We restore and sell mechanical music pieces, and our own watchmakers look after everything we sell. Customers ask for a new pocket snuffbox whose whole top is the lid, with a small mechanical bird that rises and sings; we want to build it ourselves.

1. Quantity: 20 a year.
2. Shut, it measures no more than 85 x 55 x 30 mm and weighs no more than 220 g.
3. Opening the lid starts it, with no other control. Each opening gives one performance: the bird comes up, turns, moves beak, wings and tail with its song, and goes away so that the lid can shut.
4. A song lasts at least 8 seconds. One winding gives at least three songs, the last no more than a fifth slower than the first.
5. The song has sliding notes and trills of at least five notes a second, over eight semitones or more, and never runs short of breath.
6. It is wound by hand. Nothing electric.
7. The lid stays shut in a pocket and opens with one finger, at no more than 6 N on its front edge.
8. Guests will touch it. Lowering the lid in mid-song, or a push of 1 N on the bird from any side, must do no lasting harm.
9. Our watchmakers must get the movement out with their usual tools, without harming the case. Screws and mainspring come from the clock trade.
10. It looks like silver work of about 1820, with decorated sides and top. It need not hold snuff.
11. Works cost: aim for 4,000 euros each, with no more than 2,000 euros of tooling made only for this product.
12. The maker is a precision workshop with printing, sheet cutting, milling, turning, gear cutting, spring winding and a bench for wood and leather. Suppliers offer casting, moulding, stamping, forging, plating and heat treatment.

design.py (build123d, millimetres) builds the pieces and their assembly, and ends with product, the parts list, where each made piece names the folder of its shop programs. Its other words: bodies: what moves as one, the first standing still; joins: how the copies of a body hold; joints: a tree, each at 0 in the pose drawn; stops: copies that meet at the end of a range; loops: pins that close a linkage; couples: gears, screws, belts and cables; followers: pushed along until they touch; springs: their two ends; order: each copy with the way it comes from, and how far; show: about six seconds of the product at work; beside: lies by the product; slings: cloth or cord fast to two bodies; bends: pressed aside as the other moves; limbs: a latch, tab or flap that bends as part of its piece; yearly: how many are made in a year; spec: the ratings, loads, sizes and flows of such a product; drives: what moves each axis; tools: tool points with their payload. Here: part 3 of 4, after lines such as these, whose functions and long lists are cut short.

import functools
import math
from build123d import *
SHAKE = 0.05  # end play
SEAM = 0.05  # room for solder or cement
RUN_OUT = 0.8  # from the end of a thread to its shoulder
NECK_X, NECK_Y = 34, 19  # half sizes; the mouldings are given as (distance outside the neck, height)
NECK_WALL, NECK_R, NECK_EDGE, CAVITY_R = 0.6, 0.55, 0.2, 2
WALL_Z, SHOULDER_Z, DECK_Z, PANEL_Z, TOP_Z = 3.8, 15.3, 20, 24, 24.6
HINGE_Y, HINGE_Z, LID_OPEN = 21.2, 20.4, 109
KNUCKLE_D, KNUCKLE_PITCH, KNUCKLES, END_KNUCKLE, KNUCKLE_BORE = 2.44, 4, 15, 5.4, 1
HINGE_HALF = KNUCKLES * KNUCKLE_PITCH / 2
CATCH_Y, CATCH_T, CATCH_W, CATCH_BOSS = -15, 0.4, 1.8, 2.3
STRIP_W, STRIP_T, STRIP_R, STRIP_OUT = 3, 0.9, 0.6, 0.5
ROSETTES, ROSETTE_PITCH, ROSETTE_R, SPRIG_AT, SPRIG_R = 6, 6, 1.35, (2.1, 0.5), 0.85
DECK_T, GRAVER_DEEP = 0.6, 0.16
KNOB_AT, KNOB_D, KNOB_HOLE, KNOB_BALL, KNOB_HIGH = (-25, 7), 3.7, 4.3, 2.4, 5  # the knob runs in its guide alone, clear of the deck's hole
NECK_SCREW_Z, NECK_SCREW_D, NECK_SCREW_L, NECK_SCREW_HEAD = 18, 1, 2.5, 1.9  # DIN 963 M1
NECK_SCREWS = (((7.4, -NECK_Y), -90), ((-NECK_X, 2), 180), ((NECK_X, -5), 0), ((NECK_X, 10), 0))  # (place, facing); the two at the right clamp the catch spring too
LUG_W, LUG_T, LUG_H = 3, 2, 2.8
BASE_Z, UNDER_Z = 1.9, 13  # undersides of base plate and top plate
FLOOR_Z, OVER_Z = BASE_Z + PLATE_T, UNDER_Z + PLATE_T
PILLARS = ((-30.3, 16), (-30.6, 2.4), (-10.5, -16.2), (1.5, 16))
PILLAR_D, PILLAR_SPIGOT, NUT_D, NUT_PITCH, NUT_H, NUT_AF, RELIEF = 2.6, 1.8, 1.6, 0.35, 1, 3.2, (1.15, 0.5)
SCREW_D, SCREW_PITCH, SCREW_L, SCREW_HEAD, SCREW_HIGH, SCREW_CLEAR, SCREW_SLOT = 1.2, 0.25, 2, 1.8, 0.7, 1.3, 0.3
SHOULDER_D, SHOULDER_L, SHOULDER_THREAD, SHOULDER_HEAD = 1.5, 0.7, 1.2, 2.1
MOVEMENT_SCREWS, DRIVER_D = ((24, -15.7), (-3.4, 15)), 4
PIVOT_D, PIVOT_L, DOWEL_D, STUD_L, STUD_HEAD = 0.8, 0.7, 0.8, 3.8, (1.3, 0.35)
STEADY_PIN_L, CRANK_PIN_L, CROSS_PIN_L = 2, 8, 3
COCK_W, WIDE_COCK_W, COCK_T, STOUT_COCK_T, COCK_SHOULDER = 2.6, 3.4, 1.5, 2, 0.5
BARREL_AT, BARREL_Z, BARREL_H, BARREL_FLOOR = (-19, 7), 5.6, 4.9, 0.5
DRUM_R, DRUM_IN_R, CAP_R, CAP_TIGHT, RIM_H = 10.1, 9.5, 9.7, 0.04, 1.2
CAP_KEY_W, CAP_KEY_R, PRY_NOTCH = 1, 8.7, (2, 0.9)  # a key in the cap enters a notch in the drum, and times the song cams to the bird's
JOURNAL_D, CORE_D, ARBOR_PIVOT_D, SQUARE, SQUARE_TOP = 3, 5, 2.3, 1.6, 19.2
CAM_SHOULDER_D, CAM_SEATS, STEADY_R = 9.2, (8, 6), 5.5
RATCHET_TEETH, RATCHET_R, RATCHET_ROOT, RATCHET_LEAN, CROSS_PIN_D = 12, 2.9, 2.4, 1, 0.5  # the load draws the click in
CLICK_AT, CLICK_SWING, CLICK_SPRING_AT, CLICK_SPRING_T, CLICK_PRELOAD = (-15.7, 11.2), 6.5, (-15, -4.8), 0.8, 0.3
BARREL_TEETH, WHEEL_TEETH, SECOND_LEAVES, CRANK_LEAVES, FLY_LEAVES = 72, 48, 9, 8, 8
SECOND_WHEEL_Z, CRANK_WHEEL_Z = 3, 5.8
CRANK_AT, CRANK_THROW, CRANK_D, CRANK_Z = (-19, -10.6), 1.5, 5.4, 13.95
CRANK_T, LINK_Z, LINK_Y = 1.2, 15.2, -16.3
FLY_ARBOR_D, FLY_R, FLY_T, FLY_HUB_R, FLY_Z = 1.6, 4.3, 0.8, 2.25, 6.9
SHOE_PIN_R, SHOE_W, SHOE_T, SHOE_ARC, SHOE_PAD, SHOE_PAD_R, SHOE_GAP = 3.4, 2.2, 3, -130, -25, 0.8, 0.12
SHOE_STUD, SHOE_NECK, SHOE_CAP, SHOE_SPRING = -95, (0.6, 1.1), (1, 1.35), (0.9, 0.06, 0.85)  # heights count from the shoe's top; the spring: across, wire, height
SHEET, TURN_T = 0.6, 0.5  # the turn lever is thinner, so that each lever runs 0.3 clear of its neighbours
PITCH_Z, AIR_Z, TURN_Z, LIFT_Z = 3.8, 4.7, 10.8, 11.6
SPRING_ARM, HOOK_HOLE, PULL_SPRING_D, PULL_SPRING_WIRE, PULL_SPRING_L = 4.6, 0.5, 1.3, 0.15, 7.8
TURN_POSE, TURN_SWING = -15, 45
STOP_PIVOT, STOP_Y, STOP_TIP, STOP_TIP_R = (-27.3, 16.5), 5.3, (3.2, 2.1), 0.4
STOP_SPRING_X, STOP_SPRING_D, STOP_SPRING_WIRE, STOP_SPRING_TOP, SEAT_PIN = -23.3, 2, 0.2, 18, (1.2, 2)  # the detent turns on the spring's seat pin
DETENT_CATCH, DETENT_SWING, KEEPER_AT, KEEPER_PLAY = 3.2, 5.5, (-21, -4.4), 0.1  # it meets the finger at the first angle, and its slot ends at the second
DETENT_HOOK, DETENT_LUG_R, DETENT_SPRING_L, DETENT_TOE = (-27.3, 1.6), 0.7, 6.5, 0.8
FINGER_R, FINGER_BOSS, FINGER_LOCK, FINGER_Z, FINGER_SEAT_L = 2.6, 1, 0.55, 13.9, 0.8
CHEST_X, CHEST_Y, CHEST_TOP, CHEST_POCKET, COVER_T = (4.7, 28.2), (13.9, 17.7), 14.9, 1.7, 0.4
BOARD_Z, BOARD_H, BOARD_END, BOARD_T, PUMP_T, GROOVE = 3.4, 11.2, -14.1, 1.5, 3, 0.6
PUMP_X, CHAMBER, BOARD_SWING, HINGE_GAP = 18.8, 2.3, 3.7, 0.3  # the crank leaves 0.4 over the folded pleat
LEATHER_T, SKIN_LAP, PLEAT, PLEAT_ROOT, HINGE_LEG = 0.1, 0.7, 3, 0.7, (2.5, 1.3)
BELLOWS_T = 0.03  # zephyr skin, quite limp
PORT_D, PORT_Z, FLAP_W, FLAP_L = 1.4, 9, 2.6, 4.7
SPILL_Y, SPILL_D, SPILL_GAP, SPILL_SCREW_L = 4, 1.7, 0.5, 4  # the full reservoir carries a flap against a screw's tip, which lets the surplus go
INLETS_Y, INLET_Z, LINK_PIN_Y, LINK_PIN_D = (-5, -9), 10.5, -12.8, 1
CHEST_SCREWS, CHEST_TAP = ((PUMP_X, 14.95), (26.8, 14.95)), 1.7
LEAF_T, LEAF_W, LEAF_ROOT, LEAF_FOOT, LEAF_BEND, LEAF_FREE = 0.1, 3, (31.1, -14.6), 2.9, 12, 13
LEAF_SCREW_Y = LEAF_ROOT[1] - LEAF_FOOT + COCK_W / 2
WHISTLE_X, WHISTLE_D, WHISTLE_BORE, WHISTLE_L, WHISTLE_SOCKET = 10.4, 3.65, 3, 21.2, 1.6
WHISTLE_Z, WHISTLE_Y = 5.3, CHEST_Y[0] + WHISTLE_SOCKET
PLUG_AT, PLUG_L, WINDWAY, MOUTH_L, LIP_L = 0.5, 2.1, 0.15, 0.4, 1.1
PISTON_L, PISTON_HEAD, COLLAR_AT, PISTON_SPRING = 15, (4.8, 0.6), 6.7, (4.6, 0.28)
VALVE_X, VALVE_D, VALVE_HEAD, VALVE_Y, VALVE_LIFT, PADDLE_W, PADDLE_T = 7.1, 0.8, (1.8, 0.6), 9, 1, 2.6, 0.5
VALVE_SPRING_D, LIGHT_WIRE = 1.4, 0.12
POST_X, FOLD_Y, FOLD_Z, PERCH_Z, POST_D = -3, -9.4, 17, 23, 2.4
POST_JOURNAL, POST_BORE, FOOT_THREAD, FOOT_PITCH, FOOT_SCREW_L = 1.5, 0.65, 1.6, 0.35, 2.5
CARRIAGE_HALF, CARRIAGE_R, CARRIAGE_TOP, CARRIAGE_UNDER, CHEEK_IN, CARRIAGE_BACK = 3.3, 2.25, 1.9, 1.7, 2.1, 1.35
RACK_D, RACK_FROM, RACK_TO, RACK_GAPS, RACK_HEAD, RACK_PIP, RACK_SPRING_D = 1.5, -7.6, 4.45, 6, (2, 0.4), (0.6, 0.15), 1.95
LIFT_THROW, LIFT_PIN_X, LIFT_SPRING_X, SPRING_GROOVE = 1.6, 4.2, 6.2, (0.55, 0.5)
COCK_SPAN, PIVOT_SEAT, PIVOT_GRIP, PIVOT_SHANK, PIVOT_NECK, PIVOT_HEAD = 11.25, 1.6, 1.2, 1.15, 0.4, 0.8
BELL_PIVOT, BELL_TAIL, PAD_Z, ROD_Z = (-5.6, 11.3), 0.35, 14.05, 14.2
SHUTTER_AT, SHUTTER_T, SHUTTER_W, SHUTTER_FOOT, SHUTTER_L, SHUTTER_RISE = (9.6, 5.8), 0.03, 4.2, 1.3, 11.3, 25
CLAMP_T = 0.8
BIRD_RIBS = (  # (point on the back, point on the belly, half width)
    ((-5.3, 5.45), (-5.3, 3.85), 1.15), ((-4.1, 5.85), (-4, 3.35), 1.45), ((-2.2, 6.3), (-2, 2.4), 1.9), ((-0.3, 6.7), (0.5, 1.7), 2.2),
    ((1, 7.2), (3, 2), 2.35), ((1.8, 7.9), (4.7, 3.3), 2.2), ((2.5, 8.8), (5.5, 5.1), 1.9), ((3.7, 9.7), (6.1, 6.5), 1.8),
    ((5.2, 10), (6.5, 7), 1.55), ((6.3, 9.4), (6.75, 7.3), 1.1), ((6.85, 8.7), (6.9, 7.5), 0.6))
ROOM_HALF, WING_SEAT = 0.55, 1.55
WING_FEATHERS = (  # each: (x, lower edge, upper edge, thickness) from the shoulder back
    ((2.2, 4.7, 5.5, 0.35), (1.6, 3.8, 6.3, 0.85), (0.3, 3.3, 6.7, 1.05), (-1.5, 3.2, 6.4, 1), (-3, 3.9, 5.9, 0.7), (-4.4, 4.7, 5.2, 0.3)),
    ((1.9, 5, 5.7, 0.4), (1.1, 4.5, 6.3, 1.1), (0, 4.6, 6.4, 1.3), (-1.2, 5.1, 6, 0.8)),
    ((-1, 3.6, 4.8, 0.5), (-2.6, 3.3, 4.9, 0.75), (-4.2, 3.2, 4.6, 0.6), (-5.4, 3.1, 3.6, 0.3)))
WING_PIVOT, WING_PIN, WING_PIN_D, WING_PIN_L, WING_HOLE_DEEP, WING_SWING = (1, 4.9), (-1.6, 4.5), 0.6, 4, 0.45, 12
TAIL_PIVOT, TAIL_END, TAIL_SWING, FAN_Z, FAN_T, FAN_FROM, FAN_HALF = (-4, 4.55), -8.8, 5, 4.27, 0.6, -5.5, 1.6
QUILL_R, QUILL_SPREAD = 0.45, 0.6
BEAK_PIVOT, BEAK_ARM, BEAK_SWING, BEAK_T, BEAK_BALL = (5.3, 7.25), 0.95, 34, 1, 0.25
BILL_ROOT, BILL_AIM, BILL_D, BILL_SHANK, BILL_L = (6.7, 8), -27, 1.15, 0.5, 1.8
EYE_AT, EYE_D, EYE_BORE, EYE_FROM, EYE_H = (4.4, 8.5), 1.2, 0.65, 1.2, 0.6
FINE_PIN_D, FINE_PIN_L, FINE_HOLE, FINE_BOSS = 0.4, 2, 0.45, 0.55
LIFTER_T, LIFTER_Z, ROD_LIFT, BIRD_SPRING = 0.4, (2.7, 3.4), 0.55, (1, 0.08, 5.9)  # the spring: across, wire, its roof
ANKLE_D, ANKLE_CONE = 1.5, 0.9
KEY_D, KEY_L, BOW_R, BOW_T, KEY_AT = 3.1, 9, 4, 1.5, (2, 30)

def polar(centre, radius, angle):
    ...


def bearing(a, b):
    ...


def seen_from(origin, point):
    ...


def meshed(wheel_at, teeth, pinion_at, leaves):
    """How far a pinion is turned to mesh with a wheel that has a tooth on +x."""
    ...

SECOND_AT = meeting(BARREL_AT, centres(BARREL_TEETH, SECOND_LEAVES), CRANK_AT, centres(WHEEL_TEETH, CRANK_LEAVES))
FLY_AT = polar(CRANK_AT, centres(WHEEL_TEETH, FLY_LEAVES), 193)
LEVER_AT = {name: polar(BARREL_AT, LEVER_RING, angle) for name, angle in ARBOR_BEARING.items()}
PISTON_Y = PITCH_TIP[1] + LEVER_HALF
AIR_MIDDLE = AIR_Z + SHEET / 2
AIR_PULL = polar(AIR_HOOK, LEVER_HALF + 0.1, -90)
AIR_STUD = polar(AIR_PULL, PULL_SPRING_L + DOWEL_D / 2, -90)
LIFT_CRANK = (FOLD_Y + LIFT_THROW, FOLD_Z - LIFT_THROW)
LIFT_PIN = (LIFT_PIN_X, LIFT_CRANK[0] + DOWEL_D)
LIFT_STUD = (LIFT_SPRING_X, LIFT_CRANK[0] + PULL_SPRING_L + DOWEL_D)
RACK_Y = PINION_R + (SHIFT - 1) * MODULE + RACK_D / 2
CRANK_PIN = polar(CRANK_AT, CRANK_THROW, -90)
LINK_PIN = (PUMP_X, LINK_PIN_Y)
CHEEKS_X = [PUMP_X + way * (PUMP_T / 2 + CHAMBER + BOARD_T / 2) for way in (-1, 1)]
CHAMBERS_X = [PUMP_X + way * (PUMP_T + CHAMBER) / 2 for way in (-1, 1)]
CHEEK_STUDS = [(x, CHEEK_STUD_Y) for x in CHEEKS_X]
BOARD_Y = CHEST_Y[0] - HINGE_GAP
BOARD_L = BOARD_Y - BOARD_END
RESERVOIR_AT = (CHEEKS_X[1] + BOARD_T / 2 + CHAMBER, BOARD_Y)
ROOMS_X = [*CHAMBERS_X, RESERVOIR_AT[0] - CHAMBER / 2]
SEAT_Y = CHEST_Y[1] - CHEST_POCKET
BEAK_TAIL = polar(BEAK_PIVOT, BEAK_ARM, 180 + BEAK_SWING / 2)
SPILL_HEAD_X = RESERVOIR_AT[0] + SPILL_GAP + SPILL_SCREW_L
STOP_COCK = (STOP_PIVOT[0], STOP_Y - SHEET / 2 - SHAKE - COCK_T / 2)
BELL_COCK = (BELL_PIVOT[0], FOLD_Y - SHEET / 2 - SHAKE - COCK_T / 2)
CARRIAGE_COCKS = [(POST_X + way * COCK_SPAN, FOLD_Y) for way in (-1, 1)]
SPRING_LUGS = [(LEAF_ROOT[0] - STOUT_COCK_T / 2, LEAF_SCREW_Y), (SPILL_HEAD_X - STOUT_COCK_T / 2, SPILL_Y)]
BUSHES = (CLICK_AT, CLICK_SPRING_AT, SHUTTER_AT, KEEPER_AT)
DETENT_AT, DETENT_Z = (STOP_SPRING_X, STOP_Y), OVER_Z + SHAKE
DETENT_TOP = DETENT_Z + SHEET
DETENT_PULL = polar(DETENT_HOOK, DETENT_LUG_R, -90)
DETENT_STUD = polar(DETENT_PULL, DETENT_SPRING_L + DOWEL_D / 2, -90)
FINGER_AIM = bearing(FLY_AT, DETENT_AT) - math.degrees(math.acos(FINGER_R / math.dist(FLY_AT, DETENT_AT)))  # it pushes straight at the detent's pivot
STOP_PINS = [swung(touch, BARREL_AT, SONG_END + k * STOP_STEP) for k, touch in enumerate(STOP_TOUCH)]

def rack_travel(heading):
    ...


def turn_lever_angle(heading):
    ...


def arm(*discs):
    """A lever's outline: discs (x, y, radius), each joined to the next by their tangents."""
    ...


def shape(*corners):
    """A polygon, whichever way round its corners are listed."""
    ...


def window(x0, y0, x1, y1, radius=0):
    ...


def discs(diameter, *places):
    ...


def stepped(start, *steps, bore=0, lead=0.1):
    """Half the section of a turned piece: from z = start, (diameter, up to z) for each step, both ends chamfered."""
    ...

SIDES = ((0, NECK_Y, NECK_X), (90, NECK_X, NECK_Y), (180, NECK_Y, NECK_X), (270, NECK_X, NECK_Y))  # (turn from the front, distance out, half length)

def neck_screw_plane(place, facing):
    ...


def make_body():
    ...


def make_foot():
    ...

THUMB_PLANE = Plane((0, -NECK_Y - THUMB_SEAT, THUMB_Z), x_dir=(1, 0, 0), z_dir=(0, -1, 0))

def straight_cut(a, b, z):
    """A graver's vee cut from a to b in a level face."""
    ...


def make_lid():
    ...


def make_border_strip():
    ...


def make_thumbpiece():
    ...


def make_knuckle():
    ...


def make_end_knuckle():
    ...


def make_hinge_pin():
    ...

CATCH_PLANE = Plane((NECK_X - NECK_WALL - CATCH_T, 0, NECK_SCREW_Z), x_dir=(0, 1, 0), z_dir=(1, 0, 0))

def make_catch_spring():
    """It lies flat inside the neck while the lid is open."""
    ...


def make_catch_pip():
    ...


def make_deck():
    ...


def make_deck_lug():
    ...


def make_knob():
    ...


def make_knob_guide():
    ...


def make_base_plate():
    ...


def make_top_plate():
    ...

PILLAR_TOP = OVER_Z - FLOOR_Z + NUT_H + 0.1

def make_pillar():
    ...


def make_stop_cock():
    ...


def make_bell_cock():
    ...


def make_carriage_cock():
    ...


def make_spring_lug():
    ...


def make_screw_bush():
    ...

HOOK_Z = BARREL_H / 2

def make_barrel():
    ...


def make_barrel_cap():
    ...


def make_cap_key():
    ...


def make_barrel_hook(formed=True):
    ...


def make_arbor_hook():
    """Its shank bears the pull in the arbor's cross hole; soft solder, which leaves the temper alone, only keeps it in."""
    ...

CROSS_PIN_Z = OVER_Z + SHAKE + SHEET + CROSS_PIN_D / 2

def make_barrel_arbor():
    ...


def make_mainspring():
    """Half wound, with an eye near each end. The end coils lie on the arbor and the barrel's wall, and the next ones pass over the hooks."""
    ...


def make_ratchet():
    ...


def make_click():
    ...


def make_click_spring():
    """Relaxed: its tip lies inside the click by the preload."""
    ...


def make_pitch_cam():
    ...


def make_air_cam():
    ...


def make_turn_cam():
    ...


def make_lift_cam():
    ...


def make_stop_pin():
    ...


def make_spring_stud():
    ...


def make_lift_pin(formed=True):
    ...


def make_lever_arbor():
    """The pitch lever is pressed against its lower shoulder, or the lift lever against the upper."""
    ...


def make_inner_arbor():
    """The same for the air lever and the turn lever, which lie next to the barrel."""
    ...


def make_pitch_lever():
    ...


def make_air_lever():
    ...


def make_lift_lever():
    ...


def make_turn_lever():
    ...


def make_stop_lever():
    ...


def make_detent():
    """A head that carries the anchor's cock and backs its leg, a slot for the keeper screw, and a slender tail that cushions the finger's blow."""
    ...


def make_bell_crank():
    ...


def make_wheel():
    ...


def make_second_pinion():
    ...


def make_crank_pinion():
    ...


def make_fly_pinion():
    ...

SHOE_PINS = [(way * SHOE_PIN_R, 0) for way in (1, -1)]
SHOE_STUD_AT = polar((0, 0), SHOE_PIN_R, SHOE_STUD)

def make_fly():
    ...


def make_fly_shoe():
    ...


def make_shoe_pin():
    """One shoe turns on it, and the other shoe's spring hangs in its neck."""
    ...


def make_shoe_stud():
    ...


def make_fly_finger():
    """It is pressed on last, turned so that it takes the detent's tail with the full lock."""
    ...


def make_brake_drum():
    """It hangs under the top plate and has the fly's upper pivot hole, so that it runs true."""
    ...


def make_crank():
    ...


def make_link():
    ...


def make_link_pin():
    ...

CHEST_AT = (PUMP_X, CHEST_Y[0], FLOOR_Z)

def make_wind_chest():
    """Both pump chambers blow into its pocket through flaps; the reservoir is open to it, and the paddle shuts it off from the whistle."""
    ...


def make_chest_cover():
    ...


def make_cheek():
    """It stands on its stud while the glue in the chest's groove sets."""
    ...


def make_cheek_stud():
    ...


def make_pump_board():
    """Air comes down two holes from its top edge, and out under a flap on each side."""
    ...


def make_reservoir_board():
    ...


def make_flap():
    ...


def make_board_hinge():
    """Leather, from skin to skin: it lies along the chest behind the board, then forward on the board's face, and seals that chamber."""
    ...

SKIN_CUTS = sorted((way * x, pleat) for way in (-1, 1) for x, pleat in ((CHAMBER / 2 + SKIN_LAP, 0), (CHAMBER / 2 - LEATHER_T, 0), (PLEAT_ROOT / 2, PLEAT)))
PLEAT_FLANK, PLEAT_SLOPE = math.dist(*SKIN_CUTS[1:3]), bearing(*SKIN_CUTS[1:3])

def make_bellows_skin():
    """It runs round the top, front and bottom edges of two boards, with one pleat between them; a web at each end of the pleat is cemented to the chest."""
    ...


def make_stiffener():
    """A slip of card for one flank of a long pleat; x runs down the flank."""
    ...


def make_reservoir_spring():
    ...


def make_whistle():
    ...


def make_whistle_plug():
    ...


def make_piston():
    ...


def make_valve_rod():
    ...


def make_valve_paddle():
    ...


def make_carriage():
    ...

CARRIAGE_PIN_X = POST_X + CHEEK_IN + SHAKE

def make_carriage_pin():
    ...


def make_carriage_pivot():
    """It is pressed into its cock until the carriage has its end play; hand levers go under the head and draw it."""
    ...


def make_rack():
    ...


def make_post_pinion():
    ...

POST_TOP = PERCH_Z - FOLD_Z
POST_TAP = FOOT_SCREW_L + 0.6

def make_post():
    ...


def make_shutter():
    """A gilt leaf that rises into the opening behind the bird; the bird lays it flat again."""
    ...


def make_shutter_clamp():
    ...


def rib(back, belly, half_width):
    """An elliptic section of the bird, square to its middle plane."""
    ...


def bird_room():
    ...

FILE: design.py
BILL_PLACE = Pos(*BILL_ROOT) * Rot(0, 0, BILL_AIM) * Rot(0, 90, 0)


def bill_section(play, tip):
    """The upper beak: a round-ended shank that lies between the shells, and a cone."""
    radius = (BILL_D + play) / 2
    with BuildSketch(Plane.XZ) as section:
        with BuildLine():
            Polyline((0, -BILL_SHANK - radius), (0, BILL_L), (tip, BILL_L), (radius, 0), (radius, -BILL_SHANK))
            RadiusArc((radius, -BILL_SHANK), (0, -BILL_SHANK - radius), radius)
        make_face()
    return section.sketch


def bird_form():
    with BuildPart() as form:
        loft([rib(*row) for row in BIRD_RIBS])
    return form.part


def wing_seat():
    return arm((*WING_PIVOT, 1.75), (-3, 4.8, 3))


def wing_slot():
    return arm((WING_PIN[0], WING_PIN[1] + 0.1, 0.52), (WING_PIN[0], WING_PIN[1] + ROD_LIFT - 0.1, 0.52))


@functools.cache
def make_right_shell():
    with BuildPart() as shell:
        add(bird_form())
        split(bisect_by=Plane.XY, keep=Keep.TOP)
        extrude(Plane.XY.offset(WING_SEAT) * wing_seat(), 2, mode=Mode.SUBTRACT)
        extrude(bird_room(), ROOM_HALF, mode=Mode.SUBTRACT)
        extrude(wing_slot(), 3, mode=Mode.SUBTRACT)
        extrude(discs(WING_PIN_D + SEAM, WING_PIVOT), 3, mode=Mode.SUBTRACT)
        extrude(discs(FINE_HOLE, TAIL_PIVOT, BEAK_PIVOT), 3, mode=Mode.SUBTRACT)
        extrude(Plane.XY.offset(EYE_FROM) * discs(EYE_D + SEAM, EYE_AT), 2, mode=Mode.SUBTRACT)
        extrude(Plane.XZ * discs(ANKLE_D + SEAM, (0, 0)), -LIFTER_Z[0] - 0.1, mode=Mode.SUBTRACT)
        add(BILL_PLACE * Solid.revolve(bill_section(SEAM, BILL_D / 2).face(), 360, Axis.Z), mode=Mode.SUBTRACT)
    return shell.part


def make_left_shell():
    with BuildPart() as shell:
        add(mirror(make_right_shell(), Plane.XY, mode=Mode.PRIVATE))
    return shell.part


WING_PLAY = 0.6


@functools.cache
def make_right_wing():
    at = lambda point: seen_from(WING_PIVOT, point)
    with BuildPart() as wing:
        for feathers in WING_FEATHERS:
            loft([rib(at((x, high)), at((x, low)), thick) for x, low, high, thick in feathers])
        split(bisect_by=Plane.XY, keep=Keep.TOP)
        extrude(discs(WING_PIN_D + SEAM, (0, 0)), WING_HOLE_DEEP, mode=Mode.SUBTRACT)
        extrude(discs(WING_PIN_D + WING_PLAY, at((WING_PIN[0], WING_PIN[1] - WING_PLAY / 2))), WING_HOLE_DEEP, mode=Mode.SUBTRACT)
    return wing.part


def make_left_wing():
    with BuildPart() as wing:
        add(mirror(make_right_wing(), Plane.XY, mode=Mode.PRIVATE))
    return wing.part


def make_bird_foot():
    with BuildPart() as foot:
        half = FOOT_THREAD / 2
        revolve(Plane.XZ * shape((POST_BORE / 2, -FOOT_SCREW_L), (half - 0.2, -FOOT_SCREW_L), (half, 0.2 - FOOT_SCREW_L), (half, 0), (POST_D / 2 - 0.05, 0), (POST_D / 2 - 0.05, 0.2),
                                 (ANKLE_D / 2, ANKLE_CONE), (ANKLE_D / 2, LIFTER_Z[0]), (POST_BORE / 2, LIFTER_Z[0])), Axis.Z)
    return foot.part


LIFTER_BOSS = 0.6
TAIL_TOE = (WING_PIN[0], WING_PIN[1] - LIFTER_BOSS - 0.22)


def make_push_rod():
    """One flat piece: the rod that runs down the post, an arm for wings and tail, a seat for its spring, and a finger that shuts the beak, which opens by its weight."""
    half, (low, high), (x, z) = LIFTER_T / 2, LIFTER_Z, BEAK_TAIL
    with BuildPart() as rod:
        with BuildSketch():
            add([window(-half, ROD_Z - PERCH_Z, half, high + 0.5), window(-0.6, low, 0.7, high)])
            add([arm((-0.6, high - 0.3, 0.25), (-1, high + 0.3, 0.25), (*WING_PIN, 0.3)), discs(2 * LIFTER_BOSS, WING_PIN)])
            add([arm((0.7, high - 0.35, 0.3), (2.3, high + 0.25, 0.3), (3.25, 5.6, 0.28), (x - 0.62, z + 0.2, 0.22)), window(x - 0.8, z + BEAK_BALL, x + 0.22, z + 0.6, 0.1)])
            add(discs(WING_PIN_D + SEAM, WING_PIN), mode=Mode.SUBTRACT)
        extrude(amount=LIFTER_T)
    return rod.part


def make_lower_beak():
    with BuildPart() as beak:
        with BuildSketch():
            Circle(FINE_BOSS)
            ball = seen_from(BEAK_PIVOT, BEAK_TAIL)
            add([arm((0, 0, 0.17), (*ball, 0.16)), discs(2 * BEAK_BALL, ball), shape((0.2, 0.1), (1.15, 0.1), (2.85, -0.25), (2.8, -0.45), (1.1, -0.5), (0, -0.5))])
            Circle(FINE_HOLE / 2, mode=Mode.SUBTRACT)
        extrude(amount=BEAK_T)
    return beak.part


def make_upper_beak():
    with BuildPart() as beak:
        revolve(bill_section(0, 0.12), Axis.Z)
    return beak.part


TAIL_STEM = -6.9


def make_tail_lever():
    toe, stem, low = seen_from(TAIL_PIVOT, TAIL_TOE), TAIL_STEM - TAIL_PIVOT[0], FAN_Z - TAIL_PIVOT[1]
    with BuildPart() as tail:
        with BuildSketch():
            Circle(FINE_BOSS)
            add([arm((0, 0, 0.35), (1.3, -0.9, 0.22), (*toe, 0.22)), window(stem, low, 0, low + FAN_T)])
            Circle(FINE_HOLE / 2, mode=Mode.SUBTRACT)
        extrude(amount=BEAK_T)
    return tail.part


def quill(share):
    """The middle line of a tail feather, root and tip; share runs from -1 to 1 across the fan."""
    return (-QUILL_R, share * QUILL_SPREAD), (QUILL_R + TAIL_END - FAN_FROM + 0.5 * share**2, share * (FAN_HALF - QUILL_R))


def feather_lines():
    """The cuts between the feathers, over their outer half."""
    return [(polar(tip, 0.45 * math.dist(root, tip), bearing(tip, root)), tip) for root, tip in map(quill, (-0.75, -0.25, 0.25, 0.75))]


def make_tail_feathers():
    with BuildPart() as fan:
        with BuildSketch():
            for share in (-1, -0.5, 0, 0.5, 1):
                add(arm(*((*end, QUILL_R) for end in quill(share))))
            add(window(TAIL_STEM - FAN_FROM - SEAM, -(BEAK_T + SEAM) / 2, 1, (BEAK_T + SEAM) / 2), mode=Mode.SUBTRACT)
        extrude(amount=FAN_T)
        add([straight_cut(a, b, FAN_T) for a, b in feather_lines()], mode=Mode.SUBTRACT)
    return fan.part


def make_eye_ring():
    with BuildPart() as ring:
        revolve(stepped(0, (EYE_D, EYE_H), bore=EYE_BORE, lead=0), Axis.Z)
    return ring.part


# ---------------------------------------------------------------- key


def make_key_pipe():
    with BuildPart() as pipe:
        revolve(stepped(0, (KEY_D, KEY_L), lead=0.2), Axis.Z)
        half = (SQUARE + SEAM) / 2
        extrude(window(-half, -half, half, half), KEY_L, mode=Mode.SUBTRACT)
    return pipe.part


def make_key_bow():
    """A tang goes into the pipe, and two cheeks lie along its outside."""
    with BuildPart() as bow:
        with BuildSketch():
            add([window(-2.5, -KEY_D / 2 - 1, 2.5, KEY_D / 2 + 1, 0.6), discs(2 * BOW_R, (BOW_R + 1, 0))])
            add(window(-3, -(KEY_D + SEAM) / 2, 0, (KEY_D + SEAM) / 2), mode=Mode.SUBTRACT)
            add(window(-2.5, -SQUARE / 2, 0, SQUARE / 2))
            add(discs(BOW_R + 0.5, (BOW_R + 1, 0)), mode=Mode.SUBTRACT)
        extrude(amount=BOW_T)
    return bow.part


# ---------------------------------------------------------------- coil springs and bought parts

VALVE_SPRING_L = CHEST_Y[0] - VALVE_Y - VALVE_HEAD[1]
RACK_SPRING_FROM = RACK_FROM + RACK_PIP[1] + RACK_HEAD[1] + rack_travel(TURN_POSE)
COILS = {  # (across, wire, fitted length)
    "pull": (PULL_SPRING_D, PULL_SPRING_WIRE, PULL_SPRING_L), "valve": (VALVE_SPRING_D, LIGHT_WIRE, VALVE_SPRING_L), "rack": (RACK_SPRING_D, LIGHT_WIRE, -CARRIAGE_HALF - RACK_SPRING_FROM),
    "piston": (*PISTON_SPRING, WHISTLE_Y - COLLAR_AT - 2 * PISTON_HEAD[1] - PISTON_Y), "stop": (STOP_SPRING_D, STOP_SPRING_WIRE, STOP_SPRING_TOP - DETENT_TOP), "bird": (*BIRD_SPRING[:2], BIRD_SPRING[2] - LIFTER_Z[1]),
    "detent": (PULL_SPRING_D, PULL_SPRING_WIRE, DETENT_SPRING_L), "shoe": (*SHOE_SPRING[:2], math.dist(SHOE_STUD_AT, SHOE_PINS[1]) - SHOE_NECK[0])}


def coil(name):
    across, wire, length = COILS[name]
    return stepped(0, (across, length), bore=across - 2 * wire, lead=0)


def make_pull_spring():
    with BuildPart() as spring:
        revolve(coil("pull"), Axis.Z)
    return spring.part


def make_valve_spring():
    with BuildPart() as spring:
        revolve(coil("valve"), Axis.Z)
    return spring.part


def make_piston_spring():
    with BuildPart() as spring:
        revolve(coil("piston"), Axis.Z)
    return spring.part


def make_rack_spring():
    with BuildPart() as spring:
        revolve(coil("rack"), Axis.Z)
    return spring.part


def make_stop_spring():
    with BuildPart() as spring:
        revolve(coil("stop"), Axis.Z)
    return spring.part


def make_bird_spring():
    with BuildPart() as spring:
        revolve(coil("bird"), Axis.Z)
    return spring.part


def make_detent_spring():
    with BuildPart() as spring:
        revolve(coil("detent"), Axis.Z)
    return spring.part


def make_shoe_spring():
    with BuildPart() as spring:
        revolve(coil("shoe"), Axis.Z)
    return spring.part


def make_dowel(diameter, length):
    with BuildPart() as dowel:
        revolve(stepped(0, (diameter, length), lead=diameter / 10), Axis.Z)
    return dowel.part


def screw_slot(top):
    return Plane.XY.offset(top - SCREW_SLOT) * window(-2, -SCREW_SLOT / 2, 2, SCREW_SLOT / 2)


def make_screw(length):
    with BuildPart() as screw:
        revolve(stepped(-length, (SCREW_D, 0), (SCREW_HEAD, SCREW_HIGH), lead=0.15), Axis.Z)
        extrude(screw_slot(SCREW_HIGH), 1, mode=Mode.SUBTRACT)
    return screw.part


def make_shoulder_screw():
    with BuildPart() as screw:
        revolve(stepped(-SHOULDER_THREAD, (SCREW_D, 0), (SHOULDER_D, SHOULDER_L), (SHOULDER_HEAD, SHOULDER_L + 0.55)), Axis.Z)
        extrude(screw_slot(SHOULDER_L + 0.55), 1, mode=Mode.SUBTRACT)
    return screw.part


def make_neck_screw():
    head, shank = NECK_SCREW_HEAD / 2, NECK_SCREW_D / 2
    with BuildPart() as screw:
        revolve(Plane.XZ * shape((0, 0), (0, -NECK_SCREW_L), (shank - 0.1, -NECK_SCREW_L), (shank, 0.1 - NECK_SCREW_L), (shank, shank - head - 0.025), (head, -0.025), (head, 0)), Axis.Z)
        extrude(screw_slot(0), 1, mode=Mode.SUBTRACT)
    return screw.part


def make_nut():
    with BuildPart() as nut:
        with BuildSketch():
            RegularPolygon(NUT_AF / 2, 6, major_radius=False)
            Circle(NUT_D / 2, mode=Mode.SUBTRACT)
        extrude(amount=NUT_H)
    return nut.part


def make_bead():
    with BuildPart() as bead:
        Sphere(EYE_H / 2)
    return bead.part


# ---------------------------------------------------------------- where the pieces stand

ALONG_X, ALONG_Y, UPRIGHT, FACING_X = Rot(0, 90, 0), Rot(-90, 0, 0), Rot(90, 0, 0), Plane.YZ.location
HINGE = Pos(0, HINGE_Y, HINGE_Z)
LID = HINGE * Rot(-LID_OPEN, 0, 0) * HINGE.inverse()
KNUCKLES_X = [KNUCKLE_PITCH * (k + 0.5) - HINGE_HALF for k in range(KNUCKLES)]

BORDER_STRIPS = [Rot(0, 0, turn) * Pos(x * ROSETTES * ROSETTE_PITCH, -distance - STRIP_OUT, TOP_Z) for turn, distance, half in SIDES for x in ((-0.5, 0.5) if half == NECK_X else (0,))]
BARREL = Pos(*BARREL_AT, BARREL_Z)
RESERVOIR = Pos(*RESERVOIR_AT)
WHISTLE = Pos(WHISTLE_X, WHISTLE_Y, WHISTLE_Z) * UPRIGHT
FOLD_AXIS = Pos(POST_X, FOLD_Y, FOLD_Z)
POST = FOLD_AXIS * Rot(0, 0, TURN_POSE)
RACK = FOLD_AXIS * Pos(0, RACK_Y) * Plane((0, 0, 0), x_dir=(0, -1, 0), z_dir=(1, 0, 0)).location
BIRD = POST * Pos(0, 0, POST_TOP)
SIDE = BIRD * UPRIGHT
FLY = Pos(*FLY_AT, FLY_Z)
SHOES = [FLY * Rot(0, 0, turn) * Pos(SHOE_PIN_R, 0, FLY_T) for turn in (0, 180)]
SHOE_STUDS = [FLY * Rot(0, 0, turn) * Pos(*SHOE_STUD_AT, FLY_T + SHAKE + SHOE_T) for turn in (0, 180)]
SHOE_PULLS = [stud * Rot(0, 0, bearing(SHOE_STUD_AT, SHOE_PINS[1])) * Pos(SHOE_NECK[0] / 2, 0, SHOE_SPRING[2]) * ALONG_X for stud in SHOE_STUDS]
SKINS = [Pos(x, BOARD_Y, BOARD_Z + BOARD_H / 2) for x in ROOMS_X]
FLANKS = [skin * Pos(0, -BOARD_L / 2) * Rot(over, 0, turn) * Pos(SKIN_CUTS[1][0], 0, BOARD_H / 2) * Rot(0, PLEAT_SLOPE, 0) * Pos(0, 0, BELLOWS_T)
          for skin in SKINS for turn in (0, 180) for over in (0, 180)]
KEY = Pos(*KEY_AT, KEY_D / 2)
PULLS = (Pos(*AIR_PULL, AIR_MIDDLE) * UPRIGHT, Pos(LIFT_SPRING_X, LIFT_CRANK[0] + DOWEL_D / 2, LIFT_CRANK[1]) * ALONG_Y)
PISTON = Pos(WHISTLE_X, PISTON_Y, WHISTLE_Z) * ALONG_Y
SPRING_SEATS = {"valve": Pos(VALVE_X, VALVE_Y + VALVE_HEAD[1], WHISTLE_Z) * ALONG_Y, "rack": RACK * Pos(0, 0, RACK_SPRING_FROM),
                "piston": PISTON * Pos(0, 0, PISTON_HEAD[1]), "stop": Pos(*DETENT_AT, DETENT_TOP), "bird": BIRD * Pos(0, 0, LIFTER_Z[1]),
                "detent": Pos(*DETENT_PULL, DETENT_TOP + 0.1) * UPRIGHT}


def on_edge(x, y=BOARD_Y, z=BOARD_Z, way=-1):
    """A board or flap standing lengthwise, its thickness running from x to the left (or right)."""
    return Plane((x, y, z), x_dir=(0, way, 0), z_dir=(way, 0, 0)).location


def spindle(place, angle=0, z=FLOOR_Z):
    return Pos(*place, z) * Rot(0, 0, angle)


def spot(frame, *local):
    return [round(value, 3) for value in (frame * Pos(*local)).position]


def heading(frame, *local):
    return [round(value, 4) for value in (frame * Pos(*local)).position - frame.position]


if __name__ == "__main__":
    knuckle, end_knuckle, lug, neck_screw, screw, shoulder_screw = make_knuckle(), make_end_knuckle(), make_deck_lug(), make_neck_screw(), make_screw(SCREW_L), make_shoulder_screw()
    pillar, nut, bush, carriage_cock, lever_arbor, wheel = make_pillar(), make_nut(), make_screw_bush(), make_carriage_cock(), make_lever_arbor(), make_wheel()
    cheek, flap, skin, pull_spring, carriage_pivot, stop_pin = make_cheek(), make_flap(), make_bellows_skin(), make_pull_spring(), make_carriage_pivot(), make_stop_pin()
    steady_pin, stud, fine_pin, wing_pin = make_dowel(DOWEL_D, STEADY_PIN_L), make_spring_stud(), make_dowel(FINE_PIN_D, FINE_PIN_L), make_dowel(WING_PIN_D, WING_PIN_L)
    eye, bead, board_hinge, border_strip = make_eye_ring(), make_bead(), make_board_hinge(), make_border_strip()
    shoe, shoe_pin, shoe_stud, shoe_spring, spring_lug = make_fly_shoe(), make_shoe_pin(), make_shoe_stud(), make_shoe_spring(), make_spring_lug()
    inner_arbor, cheek_stud, stiffener = make_inner_arbor(), make_cheek_stud(), make_stiffener()
    assembly = Compound(children=[
        Location() * make_body(),  # Body-1
        Location() * make_foot(),  # Foot-1
        LID * make_lid(),  # Lid-1
        *[LID * place * border_strip for place in BORDER_STRIPS],  # Border strip
        LID * THUMB_PLANE.location * make_thumbpiece(),  # Thumbpiece-1
        *[HINGE * Pos(x, 0, 0) * ALONG_X * knuckle for x in KNUCKLES_X],  # Knuckle
        *[HINGE * Rot(0, 90 * way, 0) * Pos(0, 0, HINGE_HALF) * end_knuckle for way in (-1, 1)],  # End knuckle
        HINGE * ALONG_X * make_hinge_pin(),  # Hinge pin-1
        Location() * make_catch_spring(),  # Catch spring-1
        CATCH_PLANE.location * Pos(CATCH_Y, 0, CATCH_T) * make_catch_pip(),  # Catch pip-1
        Pos(0, 0, DECK_Z - DECK_T) * make_deck(),  # Deck-1
        *[neck_screw_plane(place, facing).location * Pos(0, 0, -NECK_WALL - LUG_T - (0 if facing else CATCH_T)) * lug for place, facing in NECK_SCREWS],  # Deck lug
        *[neck_screw_plane(*place).location * Rot(0, 0, 40) * neck_screw for place in NECK_SCREWS],  # Neck screw
        Pos(*KNOB_AT, DECK_Z) * make_knob(),  # Knob-1
        Pos(*KNOB_AT, OVER_Z) * make_knob_guide(),  # Knob guide-1
        Pos(0, 0, BASE_Z) * make_base_plate(),  # Base plate-1
        Pos(0, 0, UNDER_Z) * make_top_plate(),  # Top plate-1
        *[Pos(*place, UNDER_Z) * bush for place in BUSHES],  # Screw bush
        *[spindle(place) * pillar for place in PILLARS],  # Pillar
        *[Pos(*place, OVER_Z) * nut for place in PILLARS],  # Pillar nut
        *[spindle(place) * screw for place in MOVEMENT_SCREWS],  # Movement screw
        BARREL * make_barrel(),  # Barrel-1
        BARREL * make_barrel_cap(),  # Barrel cap-1
        BARREL * Pos(0, CAP_KEY_R) * make_cap_key(),  # Cap key-1
        BARREL * make_barrel_arbor(),  # Barrel arbor-1
        BARREL * make_mainspring(),  # Mainspring-1
        BARREL * Pos(CORE_D / 2, 0, HOOK_Z) * ALONG_X * make_arbor_hook(),  # Arbor hook-1
        BARREL * Pos(DRUM_IN_R, 0, HOOK_Z) * Rot(0, -90, 0) * make_barrel_hook(),  # Barrel hook-1
        Pos(*BARREL_AT, PITCH_Z) * make_pitch_cam(),  # Pitch cam-1
        Pos(*BARREL_AT, AIR_Z) * make_air_cam(),  # Air cam-1
        Pos(*BARREL_AT, TURN_Z) * make_turn_cam(),  # Turn cam-1
        Pos(*BARREL_AT, LIFT_Z) * make_lift_cam(),  # Lift cam-1
        *[Pos(*BARREL_AT, z) * Pos(STEADY_R, 0) * steady_pin for z in (PITCH_Z, LIFT_Z + SHEET - STEADY_PIN_L)],  # Steady pin
        *[Pos(*place, LIFT_Z) * stop_pin for place in STOP_PINS],  # Stop pin
        Pos(*BARREL_AT, OVER_Z + SHAKE) * make_ratchet(),  # Ratchet-1
        Pos(*BARREL_AT, CROSS_PIN_Z) * ALONG_Y * Pos(0, 0, -CROSS_PIN_L / 2) * make_dowel(CROSS_PIN_D, CROSS_PIN_L),  # Cross pin-1
        Pos(*CLICK_AT, OVER_Z + SHAKE) * make_click(),  # Click-1
        Pos(*CLICK_AT, OVER_Z) * shoulder_screw,  # Click screw-1
        Pos(*CLICK_SPRING_AT, OVER_Z) * make_click_spring(),  # Click spring-1
        Pos(*CLICK_SPRING_AT, OVER_Z + CLICK_SPRING_T) * screw,  # Spring screw-1
        spindle(SECOND_AT, meshed(BARREL_AT, BARREL_TEETH, SECOND_AT, SECOND_LEAVES)) * make_second_pinion(),  # Second pinion-1
        spindle(SECOND_AT, bearing(SECOND_AT, CRANK_AT), SECOND_WHEEL_Z) * wheel,  # Wheel-1
        spindle(CRANK_AT, bearing(CRANK_AT, SECOND_AT) + 180 / CRANK_LEAVES) * make_crank_pinion(),  # Crank pinion-1
        spindle(CRANK_AT, bearing(CRANK_AT, FLY_AT), CRANK_WHEEL_Z) * wheel,  # Wheel-2
        spindle(FLY_AT, bearing(FLY_AT, CRANK_AT) + 180 / FLY_LEAVES) * make_fly_pinion(),  # Fly pinion-1
        FLY * make_fly(),  # Fly-1
        *[place * Pos(0, 0, SHAKE) * shoe for place in SHOES],  # Fly shoe
        *[place * shoe_pin for place in SHOES],  # Shoe pin
        *[place * shoe_stud for place in SHOE_STUDS],  # Shoe stud
        *[place * shoe_spring for place in SHOE_PULLS],  # Shoe spring
        spindle(FLY_AT, FINGER_AIM, FINGER_Z) * make_fly_finger(),  # Fly finger-1
        Pos(*FLY_AT, UNDER_Z) * make_brake_drum(),  # Brake drum-1
        spindle(CRANK_AT, bearing(CRANK_AT, CRANK_PIN), CRANK_Z) * make_crank(),  # Crank-1
        Pos(*CRANK_PIN, CRANK_Z + CRANK_T) * shoulder_screw,  # Crank screw-1
        Pos(*CRANK_PIN, LINK_Z) * make_link(),  # Link-1
        Pos(*LINK_PIN, BOARD_Z + BOARD_H) * make_link_pin(),  # Link pin-1
        *[spindle(LEVER_AT[name]) * lever_arbor for name in ("pitch", "lift")],  # Lever arbor
        *[spindle(LEVER_AT[name]) * inner_arbor for name in ("air", "turn")],  # Inner arbor
        Pos(*LEVER_AT["pitch"], PITCH_Z) * make_pitch_lever(),  # Pitch lever-1
        Pos(*LEVER_AT["air"], AIR_Z) * make_air_lever(),  # Air lever-1
        spindle(LEVER_AT["turn"], turn_lever_angle(TURN_POSE), TURN_Z) * make_turn_lever(),  # Turn lever-1
        Pos(*LEVER_AT["lift"], LIFT_Z) * make_lift_lever(),  # Lift lever-1
        Pos(*LIFT_PIN, LIFT_Z + SHEET) * make_lift_pin(),  # Lift pin-1
        *[place * stud for place in (Pos(*AIR_STUD, BASE_Z), Pos(*LIFT_STUD, UNDER_Z), Pos(*DETENT_STUD, UNDER_Z))],  # Spring stud
        *[place * pull_spring for place in PULLS],  # Pull spring
        Pos(*DETENT_AT, DETENT_Z) * make_detent(),  # Detent-1
        Pos(*KEEPER_AT, OVER_Z) * shoulder_screw,  # Keeper screw-1
        SPRING_SEATS["detent"] * make_detent_spring(),  # Detent spring-1
        Pos(*STOP_COCK, STOP_PIVOT[1]) * UPRIGHT * Pos(0, 0, -COCK_T / 2) * make_stop_cock(),  # Stop cock-1
        Pos(STOP_PIVOT[0], STOP_Y + SHEET / 2, STOP_PIVOT[1]) * UPRIGHT * make_stop_lever(),  # Stop lever-1
        Pos(*STOP_COCK, STOP_PIVOT[1]) * ALONG_Y * Pos(0, 0, COCK_T / 2) * shoulder_screw,  # Lever screw-1
        SPRING_SEATS["stop"] * make_stop_spring(),  # Stop spring-1
        Pos(*DETENT_AT, UNDER_Z) * make_dowel(*SEAT_PIN),  # Seat pin-1
        Pos(*BELL_COCK, BELL_PIVOT[1]) * ALONG_Y * Pos(0, 0, -COCK_T / 2) * make_bell_cock(),  # Bell cock-1
        Pos(BELL_PIVOT[0], FOLD_Y + SHEET / 2, BELL_PIVOT[1]) * UPRIGHT * make_bell_crank(),  # Bell crank-1
        Pos(*BELL_COCK, BELL_PIVOT[1]) * ALONG_Y * Pos(0, 0, COCK_T / 2) * shoulder_screw,  # Lever screw-2
        Pos(*CHEST_AT) * make_wind_chest(),  # Wind chest-1
        Pos(PUMP_X, CHEST_Y[1] + COVER_T, FLOOR_Z) * UPRIGHT * make_chest_cover(),  # Chest cover-1
        *[Pos(*place, BASE_Z) * Rot(180, 0, 0) * screw for place in CHEST_SCREWS],  # Chest screw
        *[on_edge(x + BOARD_T / 2) * cheek for x in CHEEKS_X],  # Cheek
        *[spindle(place) * cheek_stud for place in CHEEK_STUDS],  # Cheek stud
        on_edge(PUMP_X + PUMP_T / 2) * make_pump_board(),  # Pump board-1
        RESERVOIR * on_edge(BOARD_T, 0) * make_reservoir_board(),  # Reservoir board-1
        *[on_edge(PUMP_X + way * PUMP_T / 2, y, INLET_Z, way) * flap for y, way in zip(INLETS_Y, (-1, 1))],  # Inlet flap
        *[Pos(x, SEAT_Y + LEATHER_T, PORT_Z) * UPRIGHT * flap for x in CHAMBERS_X],  # Outlet flap
        on_edge(RESERVOIR_AT[0], SPILL_Y, PORT_Z) * Rot(0, 0, -90) * flap,  # Spill flap-1
        *[Pos(x, BOARD_Y, BOARD_Z) * board_hinge for x in (PUMP_X - PUMP_T / 2, RESERVOIR_AT[0])],  # Board hinge
        Pos(PUMP_X + PUMP_T / 2, BOARD_Y, BOARD_Z + BOARD_H) * Rot(0, 180, 0) * board_hinge,  # Board hinge-3
        *[place * skin for place in SKINS],  # Bellows skin
        *[place * stiffener for place in FLANKS],  # Stiffener
        *[Pos(*place, PORT_Z) * FACING_X * Pos(0, 0, -STOUT_COCK_T / 2) * spring_lug for place in SPRING_LUGS],  # Spring lug
        Pos(SPILL_HEAD_X, SPILL_Y, PORT_Z) * ALONG_X * make_screw(SPILL_SCREW_L),  # Spill screw-1
        Pos(*LEAF_ROOT, PORT_Z) * make_reservoir_spring(),  # Reservoir spring-1
        Pos(LEAF_ROOT[0] + LEAF_T, LEAF_SCREW_Y, PORT_Z) * ALONG_X * screw,  # Spring screw-2
        WHISTLE * make_whistle(),  # Whistle-1
        WHISTLE * Pos(0, 0, PLUG_AT) * make_whistle_plug(),  # Whistle plug-1
        PISTON * make_piston(),  # Piston-1
        SPRING_SEATS["piston"] * make_piston_spring(),  # Piston spring-1
        Pos(VALVE_X, VALVE_Y, WHISTLE_Z) * ALONG_Y * make_valve_rod(),  # Valve rod-1
        Pos(VALVE_X, SEAT_Y + PADDLE_T, WHISTLE_Z) * UPRIGHT * make_valve_paddle(),  # Valve paddle-1
        SPRING_SEATS["valve"] * make_valve_spring(),  # Valve spring-1
        *[Pos(*place, FOLD_Z) * FACING_X * Pos(0, 0, -STOUT_COCK_T / 2) * carriage_cock for place in CARRIAGE_COCKS],  # Carriage cock
        *[FOLD_AXIS * Rot(0, 90 * way, 0) * Pos(0, 0, COCK_SPAN + STOUT_COCK_T / 2) * carriage_pivot for way in (-1, 1)],  # Carriage pivot
        FOLD_AXIS * make_carriage(),  # Carriage-1
        Pos(CARRIAGE_PIN_X, *LIFT_CRANK) * ALONG_X * make_carriage_pin(),  # Carriage pin-1
        RACK * Pos(0, 0, rack_travel(TURN_POSE)) * make_rack(),  # Rack-1
        SPRING_SEATS["rack"] * make_rack_spring(),  # Rack spring-1
        POST * make_post(),  # Post-1
        POST * make_post_pinion(),  # Post pinion-1
        Pos(*SHUTTER_AT, OVER_Z) * make_shutter(),  # Shutter-1
        Pos(*SHUTTER_AT, OVER_Z + SHUTTER_T) * make_shutter_clamp(),  # Shutter clamp-1
        Pos(*SHUTTER_AT, OVER_Z + SHUTTER_T + CLAMP_T) * screw,  # Spring screw-3
        BIRD * make_bird_foot(),  # Bird foot-1
        SIDE * make_right_shell(),  # Right shell-1
        SIDE * make_left_shell(),  # Left shell-1
        SIDE * Pos(0, 0, -LIFTER_T / 2) * make_push_rod(),  # Push rod-1
        SPRING_SEATS["bird"] * make_bird_spring(),  # Bird spring-1
        SIDE * Pos(*WING_PIVOT, WING_SEAT + SHAKE) * make_right_wing(),  # Right wing-1
        SIDE * Pos(*WING_PIVOT, -WING_SEAT - SHAKE) * make_left_wing(),  # Left wing-1
        *[SIDE * Pos(*place, -WING_PIN_L / 2) * wing_pin for place in (WING_PIVOT, WING_PIN)],  # Wing pin
        SIDE * BILL_PLACE * make_upper_beak(),  # Upper beak-1
        SIDE * Pos(*BEAK_PIVOT, -BEAK_T / 2) * make_lower_beak(),  # Lower beak-1
        SIDE * Pos(*TAIL_PIVOT, -BEAK_T / 2) * make_tail_lever(),  # Tail lever-1
        BIRD * Pos(FAN_FROM, 0, FAN_Z) * make_tail_feathers(),  # Tail feathers-1
        *[SIDE * Pos(*place, -FINE_PIN_L / 2) * fine_pin for place in (BEAK_PIVOT, TAIL_PIVOT)],  # Bird pin
        *[SIDE * Pos(*EYE_AT, z) * eye for z in (EYE_FROM, -EYE_FROM - EYE_H)],  # Eye ring
        *[SIDE * Pos(*EYE_AT, way * (EYE_FROM + EYE_H / 2)) * bead for way in (1, -1)],  # Eye bead
        KEY * ALONG_X * make_key_pipe(),  # Key pipe-1
        KEY * Pos(KEY_L, 0, -BOW_T / 2) * make_key_bow(),  # Key bow-1
    ])

# ---------------------------------------------------------------- the product

SILVER, BRASS, SHEET_BRASS, STEEL, SPRING = "nickel silver", "brass C360", "brass C260", "steel C45", "spring steel"
X, Y, Z = [1, 0, 0], [0, 1, 0], [0, 0, 1]
BACK_X, BACK_Y, DOWN = [-1, 0, 0], [0, -1, 0], [0, 0, -1]
BIRD_LEFT, BIRD_RIGHT = heading(BIRD, 0, 1, 0), heading(BIRD, 0, -1, 0)
BODY_KNUCKLES, LID_KNUCKLES = ([f"Knuckle-{k}" for k in range(first, KNUCKLES + 1, 2)] for first in (1, 2))


def made(material, finish, *names, **words):
    return {name: {"folder": name.lower().replace(" ", "_"), "material": material, "finish": finish, **words} for name in names}


def bought(what, *names, **words):
    return {name: {"bought": what, **words} for name in names}


def thread(male, diameter, pitch, start, end):
    return {"male": male, "d": diameter, "pitch": pitch, "from": list(start), "to": list(end)}


def small_screw(what, diameter, length, grams, *names):
    return bought(what, *names, material="steel", finish="steel", grams=grams, threads=[thread(True, diameter, SCREW_PITCH, (0, 0, 0), (0, 0, -length))])


def small_pin(diameter, length, grams, name):
    return bought(f"miniature dowel pin {diameter} x {length}, m6", name, material="steel", finish="steel", grams=grams)


def copies(name, count):
    return [f"{name}-{k + 1}" for k in range(count)]


def joined(kind, first, *others):
    return [[other, first, kind] for other in others]


def hinge(name, on, at, axis, swing=None, **words):
    return {"name": name, "type": "hinge", "on": on, "moves": name, "at": list(at), "axis": axis, **({"range": list(swing)} if swing else {}), **words}


def slide(name, on, at, axis, travel, **words):
    return {"name": name, "type": "slide", "on": on, "moves": name, "at": list(at), "axis": axis, "range": list(travel), **words}


def follower(joint, toward, *between):
    return {"joint": joint, "between": list(between), "toward": toward}


def coil_spring(copy, seat, length, first, second):
    return {"copy": copy, "from": [first, spot(seat, 0, 0, 0)], "to": [second, spot(seat, 0, 0, length)]}


def put(way, travel, *names, **words):
    return {"put": list(names), "from": way, "travel": travel, **words}


def first(*names):
    return {"put": list(names)}


def group(name, *steps):
    return {"group": name, "steps": list(steps)}


def steer(name, *path, **words):
    return {"put": [name], "path": [list(move) for move in path], **words}


def swing_in(lever, angle):
    return {"at": [*LEVER_AT[lever], 0], "axis": Z, "angle": angle}


PIECES = {
    **made(SILVER, "silver", "Body", "Foot", "Border strip", "Thumbpiece", "Knuckle", "End knuckle", "Hinge pin"),
    **made(SILVER, "silver", "Lid", inside="gold"),
    **made(SHEET_BRASS, "gold", "Deck"),
    **made(BRASS, "gold", "Knob", "Eye ring"),
    **made(SHEET_BRASS, "brass", "Deck lug", "Base plate", "Top plate", "Stop cock", "Bell cock", "Carriage cock", "Spring lug", "Pitch cam", "Air cam", "Turn cam", "Lift cam", "Wheel", "Crank", "Link"),
    **made(SHEET_BRASS, "brass", "Shutter clamp", "Valve paddle", "Key bow", "Cap key"),
    **made(BRASS, "brass", "Barrel", "Barrel cap", "Whistle", "Whistle plug", "Piston", "Valve rod", "Link pin", "Spring stud", "Carriage", "Rack", "Key pipe"),
    **made(BRASS, "brass", "Knob guide", "Screw bush", "Fly", "Shoe pin", "Shoe stud", "Brake drum", "Cheek stud"),
    **made(BRASS, "brass", "Pillar", threads=[thread(True, NUT_D, NUT_PITCH, (0, 0, PILLAR_TOP), (0, 0, UNDER_Z - FLOOR_Z + RUN_OUT))]),
    **made(BRASS, "brass", "Post", threads=[thread(False, FOOT_THREAD, FOOT_PITCH, (0, 0, POST_TOP - RUN_OUT), (0, 0, POST_TOP - POST_TAP))]),
    **made(BRASS, "blackened brass", "Bird foot", threads=[thread(True, FOOT_THREAD, FOOT_PITCH, (0, 0, -RUN_OUT), (0, 0, -FOOT_SCREW_L))]),
    **made(STEEL, "steel", "Barrel arbor", "Ratchet", "Click", "Second pinion", "Crank pinion", "Fly pinion", "Post pinion", "Lever arbor", "Inner arbor", "Fly shoe", "Carriage pin", "Arbor hook", "Catch pip"),
    **made(STEEL, "steel", "Barrel hook", "Lift pin", set=True),
    **made(STEEL, "steel", "Pitch lever", "Air lever", "Turn lever", "Lift lever", "Stop lever", "Detent", "Fly finger", "Bell crank", "Push rod"),
    **made(STEEL, "steel", "Carriage pivot"),
    **made(SPRING, "steel", "Pull spring", "Valve spring", "Piston spring", "Rack spring", "Stop spring", "Bird spring", "Detent spring", "Shoe spring", "Stop pin"),
    **made(SPRING, "steel", "Click spring", "Reservoir spring", "Catch spring", flexible=True),
    **made(SPRING, "gold", "Shutter", flexible=True),
    **made("aluminium 6061-T6", "aluminium", "Wind chest"),
    **made("aluminium 5052-H32", "aluminium", "Chest cover"),
    **made("maple", "maple", "Cheek", "Pump board", "Reservoir board"),
    **made("leather", "#e6d9bd leather", "Bellows skin", "Board hinge"),
    **made("leather", "#e6d9bd leather", "Inlet flap", "Outlet flap", "Spill flap", folder="flap"),
    **made("card", "#f0ead8 card", "Stiffener", flexible=True),
    **made(BRASS, "#10141f paint", "Right shell", "Left shell"),
    **made(BRASS, "#171d5c paint", "Right wing", "Left wing"),
    **made(BRASS, "#e9e4d2 paint", "Upper beak"),
    **made(SHEET_BRASS, "#e9e4d2 paint", "Lower beak"),
    **made(SHEET_BRASS, "#23b4dc paint", "Tail lever", "Tail feathers"),
    **small_screw("watch screw M1.2x2, slotted cheese head 1.8 x 0.7", SCREW_D, SCREW_L, 0.03, "Movement screw", "Chest screw", "Spring screw"),
    **small_screw("watch screw M1.2x4, slotted cheese head 1.8 x 0.7", SCREW_D, SPILL_SCREW_L, 0.04, "Spill screw"),
    **small_screw("clock shoulder screw M1.2, shoulder 1.5 x 0.7", SCREW_D, SHOULDER_THREAD, 0.03, "Click screw", "Crank screw", "Lever screw", "Keeper screw"),
    **small_screw("countersunk screw DIN 963 M1x2.5", NECK_SCREW_D, NECK_SCREW_L, 0.02, "Neck screw"),
    **bought(f"ISO4035 M{NUT_D}", "Pillar nut"),
    **bought(f"ISO2338 {DOWEL_D}x{STEADY_PIN_L}", "Steady pin"),
    **bought(f"ISO2338 {WING_PIN_D}x{WING_PIN_L}", "Wing pin"),
    **small_pin(*SEAT_PIN, 0.018, "Seat pin"),
    **small_pin(CROSS_PIN_D, CROSS_PIN_L, 0.005, "Cross pin"),
    **small_pin(FINE_PIN_D, FINE_PIN_L, 0.002, "Bird pin"),
    **bought("hole-end mainspring 3.8 x 0.18 x 600 for a 19 mm barrel", "Mainspring", material=SPRING, finish="steel", grams=3.2, flexible=True),
    **bought("glass bead 0.6", "Eye bead", material="glass", finish="black glass", grams=0.001),
}

BODIES = {
    "case": [],
    "lid": ["Lid-1", *copies("Border strip", 6), "Thumbpiece-1", "Hinge pin-1", *LID_KNUCKLES, *copies("End knuckle", 2)],
    "knob": ["Knob-1"], "detent": ["Detent-1", "Stop cock-1", "Lever screw-1"], "stop lever": ["Stop lever-1"], "click": ["Click-1"],
    "arbor": ["Barrel arbor-1", "Arbor hook-1", "Ratchet-1", "Cross pin-1"],
    "barrel": ["Barrel-1", "Barrel cap-1", "Cap key-1", "Barrel hook-1", "Mainspring-1", "Pitch cam-1", "Air cam-1", "Turn cam-1", "Lift cam-1", *copies("Steady pin", 2), *copies("Stop pin", 2)],
    "second wheel": ["Second pinion-1", "Wheel-1"],
    "crank": ["Crank pinion-1", "Wheel-2", "Crank-1", "Crank screw-1"],
    "fly": ["Fly pinion-1", "Fly-1", "Fly finger-1", *copies("Shoe pin", 2), *copies("Shoe spring", 2)],
    "shoe 1": ["Fly shoe-1", "Shoe stud-1"], "shoe 2": ["Fly shoe-2", "Shoe stud-2"], "link": ["Link-1"],
    "pump": ["Pump board-1", "Link pin-1", *copies("Inlet flap", 2)],
    "reservoir": ["Reservoir board-1", "Spill flap-1"],
    "pitch lever": ["Lever arbor-1", "Pitch lever-1"],
    "piston": ["Piston-1", "Piston spring-1"],
    "air lever": ["Inner arbor-1", "Air lever-1"],
    "valve": ["Valve rod-1", "Valve paddle-1"], "bell crank": ["Bell crank-1"],
    "turn lever": ["Inner arbor-2", "Turn lever-1"],
    "lift lever": ["Lever arbor-2", "Lift lever-1", "Lift pin-1"],
    "carriage": ["Carriage-1", "Carriage pin-1", "Rack spring-1"], "rack": ["Rack-1"],
    "bird": ["Post-1", "Post pinion-1", "Bird foot-1", "Bird spring-1", "Right shell-1", "Left shell-1", "Upper beak-1", *copies("Bird pin", 2), *copies("Eye ring", 2), *copies("Eye bead", 2)],
    "push rod": ["Push rod-1", "Wing pin-2"], "beak": ["Lower beak-1"],
    "wings": ["Right wing-1", "Left wing-1", "Wing pin-1"], "tail": ["Tail lever-1", "Tail feathers-1"],
}

STIFFENERS = copies("Stiffener", len(FLANKS))  # four to a skin, top and bottom in turn

# The case and the key are silver-soldered by torch; in the movement it is soft solder. Glue is hide glue on wood and leather, shellac or epoxy on metal
JOINS = [
    *joined("solder", "Body-1", "Foot-1", *BODY_KNUCKLES),
    *joined("solder", "Lid-1", *copies("Border strip", 6), "Thumbpiece-1", *LID_KNUCKLES, *copies("End knuckle", 2)),
    *joined("press", "Hinge pin-1", "End knuckle-2"),
    *joined("solder", "Catch spring-1", "Catch pip-1"),
    *joined("glue", "Body-1", "Catch spring-1"),  # a spot of shellac at its rear end holds it until the screws are in
    *joined("solder", "Deck-1", *copies("Deck lug", 4)),

    *joined("solder", "Base plate-1", *copies("Pillar", 4), *copies("Spring lug", 2), *copies("Cheek stud", 2), "Spring stud-1"),
    *joined("solder", "Top plate-1", "Bell cock-1", *copies("Carriage cock", 2), *copies("Screw bush", 4), "Knob guide-1", "Brake drum-1", "Spring stud-2", "Spring stud-3"),
    *joined("solder", "Detent-1", "Stop cock-1"),
    *joined("press", "Top plate-1", "Seat pin-1"),
    *([f"Carriage pivot-{k}", f"Carriage cock-{k}", "press"] for k in (1, 2)),
    *joined("press", "Barrel-1", "Barrel cap-1", "Steady pin-2"),
    *joined("stake", "Barrel-1", "Barrel hook-1"),
    *joined("solder", "Barrel arbor-1", "Arbor hook-1"),
    *joined("press", "Barrel cap-1", "Steady pin-1"),
    *joined("solder", "Barrel-1", "Turn cam-1", "Lift cam-1"),
    *joined("solder", "Barrel cap-1", "Pitch cam-1", "Air cam-1", "Cap key-1"),
    *joined("press", "Lift cam-1", *copies("Stop pin", 2)),
    *joined("glue", "Barrel arbor-1", "Cross pin-1"),
    *joined("press", "Second pinion-1", "Wheel-1"),
    *joined("press", "Crank pinion-1", "Wheel-2"),
    *joined("press", "Crank pinion-1", "Crank-1"),
    *joined("press", "Fly pinion-1", "Fly-1", "Fly finger-1"),
    *joined("solder", "Fly-1", *copies("Shoe pin", 2)),
    *([f"Shoe stud-{k}", f"Fly shoe-{k}", "solder"] for k in (1, 2)),
    *([f"{name.capitalize()} lever-1", BODIES[f"{name} lever"][0], "press"] for name in LEVER_AT),
    *joined("stake", "Lift lever-1", "Lift pin-1"),
    *joined("glue", "Wind chest-1", "Chest cover-1", "Whistle-1", *copies("Cheek", 2), *copies("Outlet flap", 2), *copies("Board hinge", 3), *copies("Bellows skin", 3)),
